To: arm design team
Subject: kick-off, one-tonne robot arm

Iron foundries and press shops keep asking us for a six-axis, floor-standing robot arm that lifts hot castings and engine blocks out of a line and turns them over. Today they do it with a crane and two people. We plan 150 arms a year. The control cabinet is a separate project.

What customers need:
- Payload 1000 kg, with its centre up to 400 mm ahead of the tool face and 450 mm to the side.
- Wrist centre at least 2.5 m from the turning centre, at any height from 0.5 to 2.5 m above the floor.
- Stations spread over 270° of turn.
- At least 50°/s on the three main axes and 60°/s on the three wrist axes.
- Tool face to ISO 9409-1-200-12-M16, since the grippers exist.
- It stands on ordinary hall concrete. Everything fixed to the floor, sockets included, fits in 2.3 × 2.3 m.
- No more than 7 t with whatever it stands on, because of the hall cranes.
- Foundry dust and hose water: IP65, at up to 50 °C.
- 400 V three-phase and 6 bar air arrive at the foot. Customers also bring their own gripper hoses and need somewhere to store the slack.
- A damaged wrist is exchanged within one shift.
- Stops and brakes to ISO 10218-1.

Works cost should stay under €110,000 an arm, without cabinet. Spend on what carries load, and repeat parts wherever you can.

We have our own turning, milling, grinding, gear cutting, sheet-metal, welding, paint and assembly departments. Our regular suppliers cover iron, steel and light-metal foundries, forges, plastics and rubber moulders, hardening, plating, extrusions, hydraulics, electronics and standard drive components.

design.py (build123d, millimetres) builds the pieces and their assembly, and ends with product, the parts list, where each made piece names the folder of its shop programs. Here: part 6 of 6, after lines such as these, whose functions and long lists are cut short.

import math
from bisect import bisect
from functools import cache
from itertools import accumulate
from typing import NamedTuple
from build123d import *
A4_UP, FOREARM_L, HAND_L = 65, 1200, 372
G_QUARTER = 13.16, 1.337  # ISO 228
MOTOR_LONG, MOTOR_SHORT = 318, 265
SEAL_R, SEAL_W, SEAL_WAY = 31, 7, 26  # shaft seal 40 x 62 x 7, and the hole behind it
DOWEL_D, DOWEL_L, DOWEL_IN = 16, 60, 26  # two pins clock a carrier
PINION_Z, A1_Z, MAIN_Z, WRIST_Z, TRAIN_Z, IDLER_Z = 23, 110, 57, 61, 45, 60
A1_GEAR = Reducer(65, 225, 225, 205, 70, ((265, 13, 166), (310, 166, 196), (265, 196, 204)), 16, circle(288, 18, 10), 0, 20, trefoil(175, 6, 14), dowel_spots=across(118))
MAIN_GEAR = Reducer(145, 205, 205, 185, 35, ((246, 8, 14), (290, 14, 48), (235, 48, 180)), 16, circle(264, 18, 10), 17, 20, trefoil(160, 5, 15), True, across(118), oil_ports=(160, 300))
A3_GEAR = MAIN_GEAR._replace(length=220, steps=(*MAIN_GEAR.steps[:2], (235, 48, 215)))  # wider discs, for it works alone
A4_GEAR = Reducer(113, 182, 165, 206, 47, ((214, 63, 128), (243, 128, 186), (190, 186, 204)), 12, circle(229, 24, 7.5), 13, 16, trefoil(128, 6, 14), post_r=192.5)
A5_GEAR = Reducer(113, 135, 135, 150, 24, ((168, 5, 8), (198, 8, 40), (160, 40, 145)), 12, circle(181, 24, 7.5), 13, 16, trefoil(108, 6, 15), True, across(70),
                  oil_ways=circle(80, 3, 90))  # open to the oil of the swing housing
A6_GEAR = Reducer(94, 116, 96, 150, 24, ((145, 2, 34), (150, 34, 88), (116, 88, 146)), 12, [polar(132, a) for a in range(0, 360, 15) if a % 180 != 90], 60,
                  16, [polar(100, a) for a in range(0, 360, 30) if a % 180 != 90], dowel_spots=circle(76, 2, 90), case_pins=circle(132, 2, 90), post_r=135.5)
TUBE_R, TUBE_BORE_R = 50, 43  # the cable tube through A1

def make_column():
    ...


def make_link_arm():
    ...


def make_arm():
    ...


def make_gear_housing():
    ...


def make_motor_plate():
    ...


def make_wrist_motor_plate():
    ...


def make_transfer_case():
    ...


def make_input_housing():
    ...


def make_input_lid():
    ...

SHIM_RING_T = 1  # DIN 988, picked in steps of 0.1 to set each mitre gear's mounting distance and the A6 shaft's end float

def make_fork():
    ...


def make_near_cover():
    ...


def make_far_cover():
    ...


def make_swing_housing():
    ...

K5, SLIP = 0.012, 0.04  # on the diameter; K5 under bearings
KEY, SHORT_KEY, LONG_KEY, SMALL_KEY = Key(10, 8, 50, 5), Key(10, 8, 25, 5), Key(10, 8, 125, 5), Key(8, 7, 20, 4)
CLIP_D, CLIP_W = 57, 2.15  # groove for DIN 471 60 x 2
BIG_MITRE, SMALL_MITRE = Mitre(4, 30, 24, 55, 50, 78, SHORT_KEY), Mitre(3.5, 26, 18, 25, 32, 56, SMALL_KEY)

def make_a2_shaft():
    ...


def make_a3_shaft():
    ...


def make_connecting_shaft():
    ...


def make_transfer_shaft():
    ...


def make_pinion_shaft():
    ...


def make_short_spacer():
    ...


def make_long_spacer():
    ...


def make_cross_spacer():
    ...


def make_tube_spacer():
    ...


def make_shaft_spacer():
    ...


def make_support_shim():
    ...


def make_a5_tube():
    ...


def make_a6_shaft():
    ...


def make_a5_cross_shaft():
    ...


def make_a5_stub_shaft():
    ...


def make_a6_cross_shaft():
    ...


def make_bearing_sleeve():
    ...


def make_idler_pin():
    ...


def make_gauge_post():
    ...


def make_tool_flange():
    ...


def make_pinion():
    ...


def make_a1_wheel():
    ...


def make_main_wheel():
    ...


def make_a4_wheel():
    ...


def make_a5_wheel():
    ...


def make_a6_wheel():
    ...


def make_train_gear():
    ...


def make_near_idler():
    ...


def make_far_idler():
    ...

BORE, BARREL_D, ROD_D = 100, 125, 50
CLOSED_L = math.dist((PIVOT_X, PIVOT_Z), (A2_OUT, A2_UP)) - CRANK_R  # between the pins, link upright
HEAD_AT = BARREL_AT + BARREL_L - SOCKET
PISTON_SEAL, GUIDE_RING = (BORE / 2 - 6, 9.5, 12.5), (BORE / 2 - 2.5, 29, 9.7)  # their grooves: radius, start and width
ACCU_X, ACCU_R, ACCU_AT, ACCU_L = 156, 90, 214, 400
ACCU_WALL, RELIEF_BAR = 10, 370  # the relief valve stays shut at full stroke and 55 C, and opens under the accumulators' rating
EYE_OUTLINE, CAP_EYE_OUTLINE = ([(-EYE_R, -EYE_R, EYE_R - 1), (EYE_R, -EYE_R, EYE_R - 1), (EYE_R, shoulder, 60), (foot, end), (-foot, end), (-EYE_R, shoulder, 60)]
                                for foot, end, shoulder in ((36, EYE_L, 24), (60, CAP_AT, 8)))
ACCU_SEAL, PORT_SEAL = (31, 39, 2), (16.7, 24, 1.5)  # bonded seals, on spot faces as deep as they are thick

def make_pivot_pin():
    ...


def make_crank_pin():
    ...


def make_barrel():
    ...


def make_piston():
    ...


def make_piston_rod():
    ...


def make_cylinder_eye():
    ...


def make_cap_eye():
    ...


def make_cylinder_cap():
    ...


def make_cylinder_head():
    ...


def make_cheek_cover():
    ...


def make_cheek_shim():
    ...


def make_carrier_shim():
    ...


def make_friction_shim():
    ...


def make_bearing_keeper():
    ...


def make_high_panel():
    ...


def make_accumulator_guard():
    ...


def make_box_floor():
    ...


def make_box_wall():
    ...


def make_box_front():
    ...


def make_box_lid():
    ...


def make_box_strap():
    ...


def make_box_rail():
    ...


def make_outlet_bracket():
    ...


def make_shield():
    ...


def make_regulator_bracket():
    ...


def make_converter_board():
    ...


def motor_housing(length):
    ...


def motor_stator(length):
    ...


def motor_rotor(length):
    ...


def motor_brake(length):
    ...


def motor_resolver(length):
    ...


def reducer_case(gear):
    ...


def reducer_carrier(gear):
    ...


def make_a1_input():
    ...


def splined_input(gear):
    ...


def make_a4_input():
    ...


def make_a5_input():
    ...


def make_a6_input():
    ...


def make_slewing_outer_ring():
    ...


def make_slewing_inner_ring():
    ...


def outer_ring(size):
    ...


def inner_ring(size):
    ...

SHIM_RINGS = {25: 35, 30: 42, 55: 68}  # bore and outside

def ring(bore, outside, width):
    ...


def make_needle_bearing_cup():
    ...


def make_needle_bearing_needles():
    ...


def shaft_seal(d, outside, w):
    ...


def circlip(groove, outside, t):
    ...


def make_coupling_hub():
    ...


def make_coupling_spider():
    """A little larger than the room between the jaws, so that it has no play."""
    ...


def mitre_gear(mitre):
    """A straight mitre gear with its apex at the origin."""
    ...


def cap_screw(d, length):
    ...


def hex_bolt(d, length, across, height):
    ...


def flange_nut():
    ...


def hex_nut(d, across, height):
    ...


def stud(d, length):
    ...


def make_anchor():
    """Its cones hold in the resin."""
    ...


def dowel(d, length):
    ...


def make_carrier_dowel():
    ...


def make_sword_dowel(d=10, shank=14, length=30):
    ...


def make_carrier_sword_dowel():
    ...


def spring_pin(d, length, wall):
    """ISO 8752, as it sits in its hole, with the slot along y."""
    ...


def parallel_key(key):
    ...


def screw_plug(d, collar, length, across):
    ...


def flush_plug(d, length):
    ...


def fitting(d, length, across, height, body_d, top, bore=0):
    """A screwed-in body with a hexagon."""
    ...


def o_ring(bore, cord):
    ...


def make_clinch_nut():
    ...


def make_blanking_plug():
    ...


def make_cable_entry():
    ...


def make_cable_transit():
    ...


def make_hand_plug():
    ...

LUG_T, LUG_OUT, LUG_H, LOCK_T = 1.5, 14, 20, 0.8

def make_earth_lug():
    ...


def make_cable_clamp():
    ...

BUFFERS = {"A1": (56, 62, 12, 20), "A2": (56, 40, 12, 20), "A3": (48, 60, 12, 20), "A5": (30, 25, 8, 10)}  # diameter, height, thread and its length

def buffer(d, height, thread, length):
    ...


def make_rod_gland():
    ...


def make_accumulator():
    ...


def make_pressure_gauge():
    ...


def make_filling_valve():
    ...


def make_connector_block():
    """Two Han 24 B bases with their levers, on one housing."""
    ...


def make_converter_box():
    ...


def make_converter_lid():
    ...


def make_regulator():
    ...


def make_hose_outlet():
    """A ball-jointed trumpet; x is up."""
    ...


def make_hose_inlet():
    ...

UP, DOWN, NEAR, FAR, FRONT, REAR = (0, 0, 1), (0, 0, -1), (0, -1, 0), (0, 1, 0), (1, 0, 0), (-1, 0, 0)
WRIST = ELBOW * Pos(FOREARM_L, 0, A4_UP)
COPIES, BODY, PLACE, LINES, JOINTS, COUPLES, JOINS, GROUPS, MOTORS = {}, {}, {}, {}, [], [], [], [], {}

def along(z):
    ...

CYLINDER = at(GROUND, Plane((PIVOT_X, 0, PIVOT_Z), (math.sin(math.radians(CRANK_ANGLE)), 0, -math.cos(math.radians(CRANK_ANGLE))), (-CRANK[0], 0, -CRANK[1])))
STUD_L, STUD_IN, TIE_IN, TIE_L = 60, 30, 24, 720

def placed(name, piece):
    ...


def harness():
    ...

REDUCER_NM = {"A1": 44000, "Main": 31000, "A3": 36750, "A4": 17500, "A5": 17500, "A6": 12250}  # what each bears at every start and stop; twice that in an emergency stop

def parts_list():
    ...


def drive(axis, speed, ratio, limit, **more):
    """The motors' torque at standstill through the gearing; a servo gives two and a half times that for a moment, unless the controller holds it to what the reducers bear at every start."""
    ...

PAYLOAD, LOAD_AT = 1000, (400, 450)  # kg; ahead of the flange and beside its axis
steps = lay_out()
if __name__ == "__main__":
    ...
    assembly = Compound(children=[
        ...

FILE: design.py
        *placed("High panel", make_high_panel()),  # High panel
        *placed("Converter board", make_converter_board()),  # Converter board
        *placed("Column", make_column()),  # Column
        *placed("Cheek cover", make_cheek_cover()),  # Cheek cover
        *placed("Cheek shim", make_cheek_shim()),  # Cheek shim
        *placed("Carrier shim", make_carrier_shim()),  # Carrier shim
        *placed("Gear housing", make_gear_housing()),  # Gear housing
        *placed("Motor plate", make_motor_plate()),  # Motor plate
        *placed("Link arm", make_link_arm()),  # Link arm
        *placed("Arm", make_arm()),  # Arm
        *placed("Wrist motor plate", make_wrist_motor_plate()),  # Wrist motor plate
        *placed("Transfer case", make_transfer_case()),  # Transfer case
        *placed("Input housing", make_input_housing()),  # Input housing
        *placed("Input lid", make_input_lid()),  # Input lid
        *placed("Fork", make_fork()),  # Fork
        *placed("Near cover", make_near_cover()),  # Near cover
        *placed("Far cover", make_far_cover()),  # Far cover
        *placed("Swing housing", make_swing_housing()),  # Swing housing
        *placed("Tool flange", make_tool_flange()),  # Tool flange
        *placed("A2 shaft", make_a2_shaft()),  # A2 shaft
        *placed("A3 shaft", make_a3_shaft()),  # A3 shaft
        *placed("Connecting shaft", make_connecting_shaft()),  # Connecting shaft
        *placed("Transfer shaft", make_transfer_shaft()),  # Transfer shaft
        *placed("Pinion shaft", make_pinion_shaft()),  # Pinion shaft
        *placed("Short spacer", make_short_spacer()),  # Short spacer
        *placed("Long spacer", make_long_spacer()),  # Long spacer
        *placed("Cross spacer", make_cross_spacer()),  # Cross spacer
        *placed("Tube spacer", make_tube_spacer()),  # Tube spacer
        *placed("Shaft spacer", make_shaft_spacer()),  # Shaft spacer
        *placed("Support shim", make_support_shim()),  # Support shim
        *placed("Bearing keeper", make_bearing_keeper()),  # Bearing keeper
        *placed("A5 tube", make_a5_tube()),  # A5 tube
        *placed("A6 shaft", make_a6_shaft()),  # A6 shaft
        *placed("A5 cross shaft", make_a5_cross_shaft()),  # A5 cross shaft
        *placed("A5 stub shaft", make_a5_stub_shaft()),  # A5 stub shaft
        *placed("A6 cross shaft", make_a6_cross_shaft()),  # A6 cross shaft
        *placed("Bearing sleeve", make_bearing_sleeve()),  # Bearing sleeve
        *placed("Idler pin", make_idler_pin()),  # Idler pin
        *placed("Gauge post", make_gauge_post()),  # Gauge post
        *placed("Pinion", make_pinion()),  # Pinion
        *placed("A1 wheel", make_a1_wheel()),  # A1 wheel
        *placed("Main wheel", make_main_wheel()),  # Main wheel
        *placed("A4 wheel", make_a4_wheel()),  # A4 wheel
        *placed("A5 wheel", make_a5_wheel()),  # A5 wheel
        *placed("A6 wheel", make_a6_wheel()),  # A6 wheel
        *placed("Train gear", make_train_gear()),  # Train gear
        *placed("Near idler", make_near_idler()),  # Near idler
        *placed("Far idler", make_far_idler()),  # Far idler
        *placed("Cylinder eye", make_cylinder_eye()),  # Cylinder eye
        *placed("Cap eye", make_cap_eye()),  # Cap eye
        *placed("Cylinder cap", make_cylinder_cap()),  # Cylinder cap
        *placed("Barrel", make_barrel()),  # Barrel
        *placed("Cylinder head", make_cylinder_head()),  # Cylinder head
        *placed("Piston", make_piston()),  # Piston
        *placed("Piston rod", make_piston_rod()),  # Piston rod
        *placed("Accumulator guard", make_accumulator_guard()),  # Accumulator guard
        *placed("Pivot pin", make_pivot_pin()),  # Pivot pin
        *placed("Crank pin", make_crank_pin()),  # Crank pin
        *placed("Shield", make_shield()),  # Shield
        *placed("Regulator bracket", make_regulator_bracket()),  # Regulator bracket
        *placed("Box floor", make_box_floor()),  # Box floor
        *placed("Box wall", make_box_wall()),  # Box wall
        *placed("Box front", make_box_front()),  # Box front
        *placed("Box lid", make_box_lid()),  # Box lid
        *placed("Box rail", make_box_rail()),  # Box rail
        *placed("Box strap", make_box_strap()),  # Box strap
        *placed("Outlet bracket", make_outlet_bracket()),  # Outlet bracket
        *placed("Long motor housing", motor_housing(MOTOR_LONG)),  # Long motor housing
        *placed("Long motor stator", motor_stator(MOTOR_LONG)),  # Long motor stator
        *placed("Long motor rotor", motor_rotor(MOTOR_LONG)),  # Long motor rotor
        *placed("Long motor brake", motor_brake(MOTOR_LONG)),  # Long motor brake
        *placed("Long motor resolver", motor_resolver(MOTOR_LONG)),  # Long motor resolver
        *placed("Short motor housing", motor_housing(MOTOR_SHORT)),  # Short motor housing
        *placed("Short motor stator", motor_stator(MOTOR_SHORT)),  # Short motor stator
        *placed("Short motor rotor", motor_rotor(MOTOR_SHORT)),  # Short motor rotor
        *placed("Short motor brake", motor_brake(MOTOR_SHORT)),  # Short motor brake
        *placed("Short motor resolver", motor_resolver(MOTOR_SHORT)),  # Short motor resolver
        *placed("A1 reducer case", reducer_case(A1_GEAR)),  # A1 reducer case

        *placed("A1 reducer carrier", reducer_carrier(A1_GEAR)),  # A1 reducer carrier
        *placed("A1 reducer input", make_a1_input()),  # A1 reducer input
        *placed("Main reducer case", reducer_case(MAIN_GEAR)),  # Main reducer case
        *placed("Main reducer carrier", reducer_carrier(MAIN_GEAR)),  # Main reducer carrier
        *placed("Main reducer input", splined_input(MAIN_GEAR)),  # Main reducer input
        *placed("A3 reducer case", reducer_case(A3_GEAR)),  # A3 reducer case
        *placed("A3 reducer carrier", reducer_carrier(A3_GEAR)),  # A3 reducer carrier
        *placed("A3 reducer input", splined_input(A3_GEAR)),  # A3 reducer input
        *placed("A4 reducer case", reducer_case(A4_GEAR)),  # A4 reducer case
        *placed("A4 reducer carrier", reducer_carrier(A4_GEAR)),  # A4 reducer carrier
        *placed("A4 reducer input", make_a4_input()),  # A4 reducer input
        *placed("A5 reducer case", reducer_case(A5_GEAR)),  # A5 reducer case
        *placed("A5 reducer carrier", reducer_carrier(A5_GEAR)),  # A5 reducer carrier
        *placed("A5 reducer input", make_a5_input()),  # A5 reducer input
        *placed("A6 reducer case", reducer_case(A6_GEAR)),  # A6 reducer case
        *placed("A6 reducer carrier", reducer_carrier(A6_GEAR)),  # A6 reducer carrier
        *placed("A6 reducer input", make_a6_input()),  # A6 reducer input
        *placed("Slewing outer ring", make_slewing_outer_ring()),  # Slewing outer ring
        *placed("Slewing inner ring", make_slewing_inner_ring()),  # Slewing inner ring
        *placed("Bearing 6003 outer ring", outer_ring("6003")),  # Bearing 6003 outer ring
        *placed("Bearing 6003 inner ring", inner_ring("6003")),  # Bearing 6003 inner ring
        *placed("Bearing 6205 outer ring", outer_ring("6205")),  # Bearing 6205 outer ring
        *placed("Bearing 6205 inner ring", inner_ring("6205")),  # Bearing 6205 inner ring
        *placed("Bearing 6208 outer ring", outer_ring("6208")),  # Bearing 6208 outer ring
        *placed("Bearing 6208 inner ring", inner_ring("6208")),  # Bearing 6208 inner ring
        *placed("Bearing 6312 outer ring", outer_ring("6312")),  # Bearing 6312 outer ring
        *placed("Bearing 6312 inner ring", inner_ring("6312")),  # Bearing 6312 inner ring
        *placed("Bearing 6020 outer ring", outer_ring("6020")),  # Bearing 6020 outer ring
        *placed("Bearing 6020 inner ring", inner_ring("6020")),  # Bearing 6020 inner ring
        *placed("Bearing 6004 outer ring", outer_ring("6004")),  # Bearing 6004 outer ring
        *placed("Bearing 6004 inner ring", inner_ring("6004")),  # Bearing 6004 inner ring
        *placed("Bearing NKI55 outer ring", outer_ring("NKI55")),  # Bearing NKI55 outer ring
        *placed("Bearing NKI55 inner ring", inner_ring("NKI55")),  # Bearing NKI55 inner ring
        *placed("Bearing 6312NR outer ring", outer_ring("6312NR")),  # Bearing 6312NR outer ring
        *placed("Bearing 6312NR inner ring", inner_ring("6312NR")),  # Bearing 6312NR inner ring
        *placed("Needle bearing cup", make_needle_bearing_cup()),  # Needle bearing cup
        *placed("Needle bearing needles", make_needle_bearing_needles()),  # Needle bearing needles
        *placed("Bearing 2212 outer ring", outer_ring("2212")),  # Bearing 2212 outer ring
        *placed("Bearing 2212 inner ring", inner_ring("2212")),  # Bearing 2212 inner ring
        *placed("Large mitre gear", mitre_gear(BIG_MITRE)),  # Large mitre gear
        *placed("Small mitre gear", mitre_gear(SMALL_MITRE)),  # Small mitre gear
        *placed("Shim ring 25", ring(25.1, SHIM_RINGS[25], SHIM_RING_T)),  # Shim ring 25
        *placed("Shim ring 30", ring(30.1, SHIM_RINGS[30], SHIM_RING_T)),  # Shim ring 30
        *placed("Shim ring 55", ring(55.1, SHIM_RINGS[55], SHIM_RING_T)),  # Shim ring 55
        *placed("Coupling hub", make_coupling_hub()),  # Coupling hub
        *placed("Coupling spider", make_coupling_spider()),  # Coupling spider
        *placed("Shaft seal", shaft_seal(40, 2 * SEAL_R, SEAL_W)),  # Shaft seal
        *placed("Tube seal", shaft_seal(2 * TUBE_R, 2 * TUBE_R + 20, 12)),  # Tube seal
        *placed("Piston seal", ring(2 * PISTON_SEAL[0], BORE + 1.6, PISTON_SEAL[2])),  # Piston seal
        *placed("Accumulator seal", ring(*ACCU_SEAL)),  # Accumulator seal
        *placed("Port seal", ring(*PORT_SEAL)),  # Port seal
        *placed("Guide ring", ring(2 * GUIDE_RING[0], BORE - SLIP, GUIDE_RING[2])),  # Guide ring
        *placed("Rod O-ring", o_ring(34, 3)),  # Rod O-ring
        *placed("O-ring 108x3", o_ring(108, 3)),  # O-ring 108x3
        *placed("Friction shim", make_friction_shim()),  # Friction shim
        *placed("Breather", hex_bolt(10, 8, 14, 4)),  # Breather
        *placed("Relief valve", fitting(16, 12, 22, 10, 20, 44)),  # Relief valve
        *placed("Rod gland", make_rod_gland()),  # Rod gland
        *placed("Accumulator", make_accumulator()),  # Accumulator
        *placed("Pressure gauge", make_pressure_gauge()),  # Pressure gauge
        *placed("Filling valve", make_filling_valve()),  # Filling valve
        *placed("Gallery plug", screw_plug(16, 21, 12, 8)),  # Gallery plug
        *placed("Oil plug", flush_plug(16, 10)),  # Oil plug
        *placed("Hose nipple", fitting(16, 12, 22, 8, 12, 34, 8)),  # Hose nipple
        *placed("Air fitting", fitting(G_QUARTER[0], 7, 16, 5.5, 13.8, 21, 8)),  # Air fitting
        *placed("Cable gland", fitting(25, 9, 30, 7, 28, 30, 17)),  # Cable gland
        *placed("Cable entry", make_cable_entry()),  # Cable entry
        *placed("Cable transit", make_cable_transit()),  # Cable transit
        *placed("Hand hole plug", make_hand_plug()),  # Hand hole plug
        *placed("Cable clamp", make_cable_clamp()),  # Cable clamp
        *placed("Earth lug", make_earth_lug()),  # Earth lug
        *placed("Lock washer", ring(8.4, 15, LOCK_T)),  # Lock washer
        *placed("Blanking plug", make_blanking_plug()),  # Blanking plug
        *placed("Clinch nut", make_clinch_nut()),  # Clinch nut
        *placed("A1 buffer", buffer(*BUFFERS["A1"])),  # A1 buffer
        *placed("A2 buffer", buffer(*BUFFERS["A2"])),  # A2 buffer
        *placed("A3 buffer", buffer(*BUFFERS["A3"])),  # A3 buffer
        *placed("A5 buffer", buffer(*BUFFERS["A5"])),  # A5 buffer
        *placed("Connector block", make_connector_block()),  # Connector block
        *placed("Converter box", make_converter_box()),  # Converter box
        *placed("Converter lid", make_converter_lid()),  # Converter lid
        *placed("Air regulator", make_regulator()),  # Air regulator
        *placed("Hose outlet", make_hose_outlet()),  # Hose outlet
        *placed("Hose inlet", make_hose_inlet()),  # Hose inlet
        *placed("Key 10x25", parallel_key(SHORT_KEY)),  # Key 10x25
        *placed("Key 10x125", parallel_key(LONG_KEY)),  # Key 10x125
        *placed("Key 8x20", parallel_key(SMALL_KEY)),  # Key 8x20
        *placed("Circlip 25", circlip(23.9, 31, 1.2)),  # Circlip 25
        *placed("Circlip 60", circlip(CLIP_D, 70, 2)),  # Circlip 60
        *placed("Dowel 10x30", dowel(10, 30)),  # Dowel 10x30
        *placed("Sword dowel", make_sword_dowel()),  # Sword dowel
        *placed("Carrier dowel", make_carrier_dowel()),  # Carrier dowel
        *placed("Carrier sword dowel", make_carrier_sword_dowel()),  # Carrier sword dowel
        *placed("Spring pin 10x30", spring_pin(10, 30, 2)),  # Spring pin 10x30
        *placed("Spring pin 16x32", spring_pin(DOWEL_D, 32, 3)),  # Spring pin 16x32
        *placed("Spring pin 16x60", spring_pin(DOWEL_D, DOWEL_L, 3)),  # Spring pin 16x60
        *placed("Anchor", make_anchor()),  # Anchor
        *placed("Anchor nut", flange_nut()),  # Anchor nut
        *placed("Base bolt", hex_bolt(30, 90, 46, 18.7)),  # Base bolt
        *placed("Base washer", ring(31, 56, 4)),  # Base washer
        *placed("Tie rod", stud(16, TIE_L)),  # Tie rod
        *placed("Tie washer", ring(17, 30, 3)),  # Tie washer
        *placed("Tie nut", hex_nut(16, 24, 14.8)),  # Tie nut
        *placed("Eye stud", stud(30, STUD_L)),  # Eye stud
        *placed("Piston screw", cap_screw(24, 55)),  # Piston screw
        *placed("Screw M3x8", cap_screw(3, 8)),  # Screw M3x8
        *placed("Screw M4x12", cap_screw(4, 12)),  # Screw M4x12
        *placed("Screw M6x12", cap_screw(6, 12)),  # Screw M6x12
        *placed("Screw M6x16", cap_screw(6, 16)),  # Screw M6x16
        *placed("Screw M6x20", cap_screw(6, 20)),  # Screw M6x20
        *placed("Screw M6x25", cap_screw(6, 25)),  # Screw M6x25
        *placed("Screw M6x70", cap_screw(6, 70)),  # Screw M6x70
        *placed("Screw M8x12", cap_screw(8, 12)),  # Screw M8x12
        *placed("Screw M8x16", cap_screw(8, 16)),  # Screw M8x16
        *placed("Screw M8x20", cap_screw(8, 20)),  # Screw M8x20
        *placed("Screw M8x25", cap_screw(8, 25)),  # Screw M8x25
        *placed("Screw M8x40", cap_screw(8, 40)),  # Screw M8x40
        *placed("Screw M10x35", cap_screw(10, 35)),  # Screw M10x35
        *placed("Screw M12x25", cap_screw(12, 25)),  # Screw M12x25
        *placed("Screw M12x30", cap_screw(12, 30)),  # Screw M12x30
        *placed("Screw M12x40", cap_screw(12, 40)),  # Screw M12x40
        *placed("Screw M12x50", cap_screw(12, 50)),  # Screw M12x50
        *placed("Screw M12x65", cap_screw(12, 65)),  # Screw M12x65
        *placed("Screw M12x160", cap_screw(12, 160)),  # Screw M12x160
        *placed("Screw M16x40", cap_screw(16, 40)),  # Screw M16x40
        *placed("Screw M16x55", cap_screw(16, 55)),  # Screw M16x55
        *placed("Screw M16x60", cap_screw(16, 60)),  # Screw M16x60
        *placed("Screw M16x65", cap_screw(16, 65)),  # Screw M16x65
        *placed("Screw M16x70", cap_screw(16, 70)),  # Screw M16x70
        *placed("Screw M16x120", cap_screw(16, 120)),  # Screw M16x120
        *placed("Screw M20x70", cap_screw(20, 70)),  # Screw M20x70
    ])
    product = {
        "name": "Six-axis heavy-payload robot, 1000 kg",
        "yearly": 150,
        "pieces": parts_list(),
        "bodies": {body: [copy for copy in BODY if BODY[copy] == body] for body in dict.fromkeys(BODY.values())},
        # Screws are 12.9 and, but for the earth screws, go in with thread-locker; housings, covers, connector blocks, motor flanges, carriers, shims, nipples and plugs with liquid sealant, but the friction shim and the faces that it touches stay dry. Neither has a join of its own
        "joins": JOINS,
        "joints": JOINTS,
        # The lines of A5 and A6 also turn with A4, and that of A6 with A5, which the controller makes up for; the A2 shaft drives both its reducers. A couple names one driver
        "couples": COUPLES,
        "loops": [{"between": ["rod", "link"], "at": tuple((CYLINDER * along(CLOSED_L)).position), "axis": FAR}],
        # The counterbalance, at 130 bar with the link upright and 185 with it level, takes 40 kNm off A2 there and leaves it 25 at full reach and load; a fast full stroke at 55 C raises it to 333 bar.
        # A1, A2 and A3 have two motors each, and the ratings are those of both; "by" names the first
        "drives": [drive("A1", 58, A1_GEAR.ratio * A1_Z / PINION_Z, REDUCER_NM["A1"]), drive("A2", 50, (MAIN_GEAR.ratio - 1) * MAIN_Z / PINION_Z, 2 * REDUCER_NM["Main"]),
                   drive("A3", 50, A3_GEAR.ratio * MAIN_Z / PINION_Z, REDUCER_NM["A3"]), drive("A4", 60, A4_GEAR.ratio * WRIST_Z / PINION_Z, REDUCER_NM["A4"]),
                   drive("A5", 60, (A5_GEAR.ratio - 1) * WRIST_Z / PINION_Z, REDUCER_NM["A5"], **{"with": "A4"}),
                   drive("A6", 72, A6_GEAR.ratio * WRIST_Z / PINION_Z, REDUCER_NM["A6"], **{"with": "A5"})],  # and with A4
        "tools": [{"on": "Tool flange-1", "at": tuple((WRIST * Pos(HAND_L, 0, 0)).position), "payload_kg": PAYLOAD}],  # the load's centre may lie as far out as LOAD_AT
        # The cabinet, which is left out, holds the fuses, the drives, the brake outputs and the stop circuit that cuts them; the gate of the robot's fence is in that circuit.
        # 400 V from nine drives, 30 A each and 75 A at peak (A1 and A6: 23 and 57): low connector block, and a screened cable with 6 mm2 cores from there to each motor.
        # 24 V, 1.4 A a brake, from the cabinet's brake outputs: a screened pair in each motor cable.
        # Earth: a core of each motor cable for the motors and what they are screwed to, and a wire and a screw of their own, on a bare pad, for base and link arm.
        # 24 V, 0.3 A, with the data line: high connector block, data cable, converter board with its fuse.
        # 2 V at 8 kHz from the converter board: a screened cable of four pairs to each motor's resolver and thermistor.
        # Air at 6 bar: high connector block, blue hose and regulator; at 0.3 bar from there into the arm. One more hose drains the oil of A1.
        "cables": harness(),
        "order": GROUPS + steps,
        "show": [{"move": {"A1": -50, "A2": 45, "A3": -5, "A5": 50}, "seconds": 1.5}, {"move": {"A2": 5, "A3": -25, "A5": 110}, "seconds": 1},
                 {"move": {"A1": 110, "A4": 90, "A5": 60, "A6": 180}, "seconds": 2}, {"move": {"A2": 40, "A3": 0, "A4": 0, "A5": 50}, "seconds": 1},
                 {"move": {"A1": 0, "A2": 0, "A3": 0, "A5": 0, "A6": 0}, "seconds": 1.5}],
        "stands": False,
        "mounted": [copy for copy in BODY if copy.startswith(("Anchor-", "Floor"))],  # the anchors are bonded into concrete, on which the plate lies
        "spec": {"grams": (4700 + 1380 + 50) * 1000, "volts": 400, "ip": 65, "mates": [["Tool flange-1", "PCD 200"]],
                 "loads": [{"on": "Tool flange-1", "newtons": 9.81 * PAYLOAD, "way": DOWN, "at": tuple((WRIST * Pos(HAND_L + LOAD_AT[0], LOAD_AT[1], 0)).position)}, {"in": "Barrel-1", "bar": RELIEF_BAR}],
                 "flows": [{"of": "oil", "bar": RELIEF_BAR, "in": tuple((CYLINDER * Pos(x, 0, HEAD_AT + 8)).position), "out": tuple((CYLINDER * Pos((BORE + ROD_D) / 4, 0, HEAD_AT - 8)).position), "bore": 6}
                           for x in (ACCU_X, -ACCU_X)]},  # from each accumulator to the rod side of the piston
    }
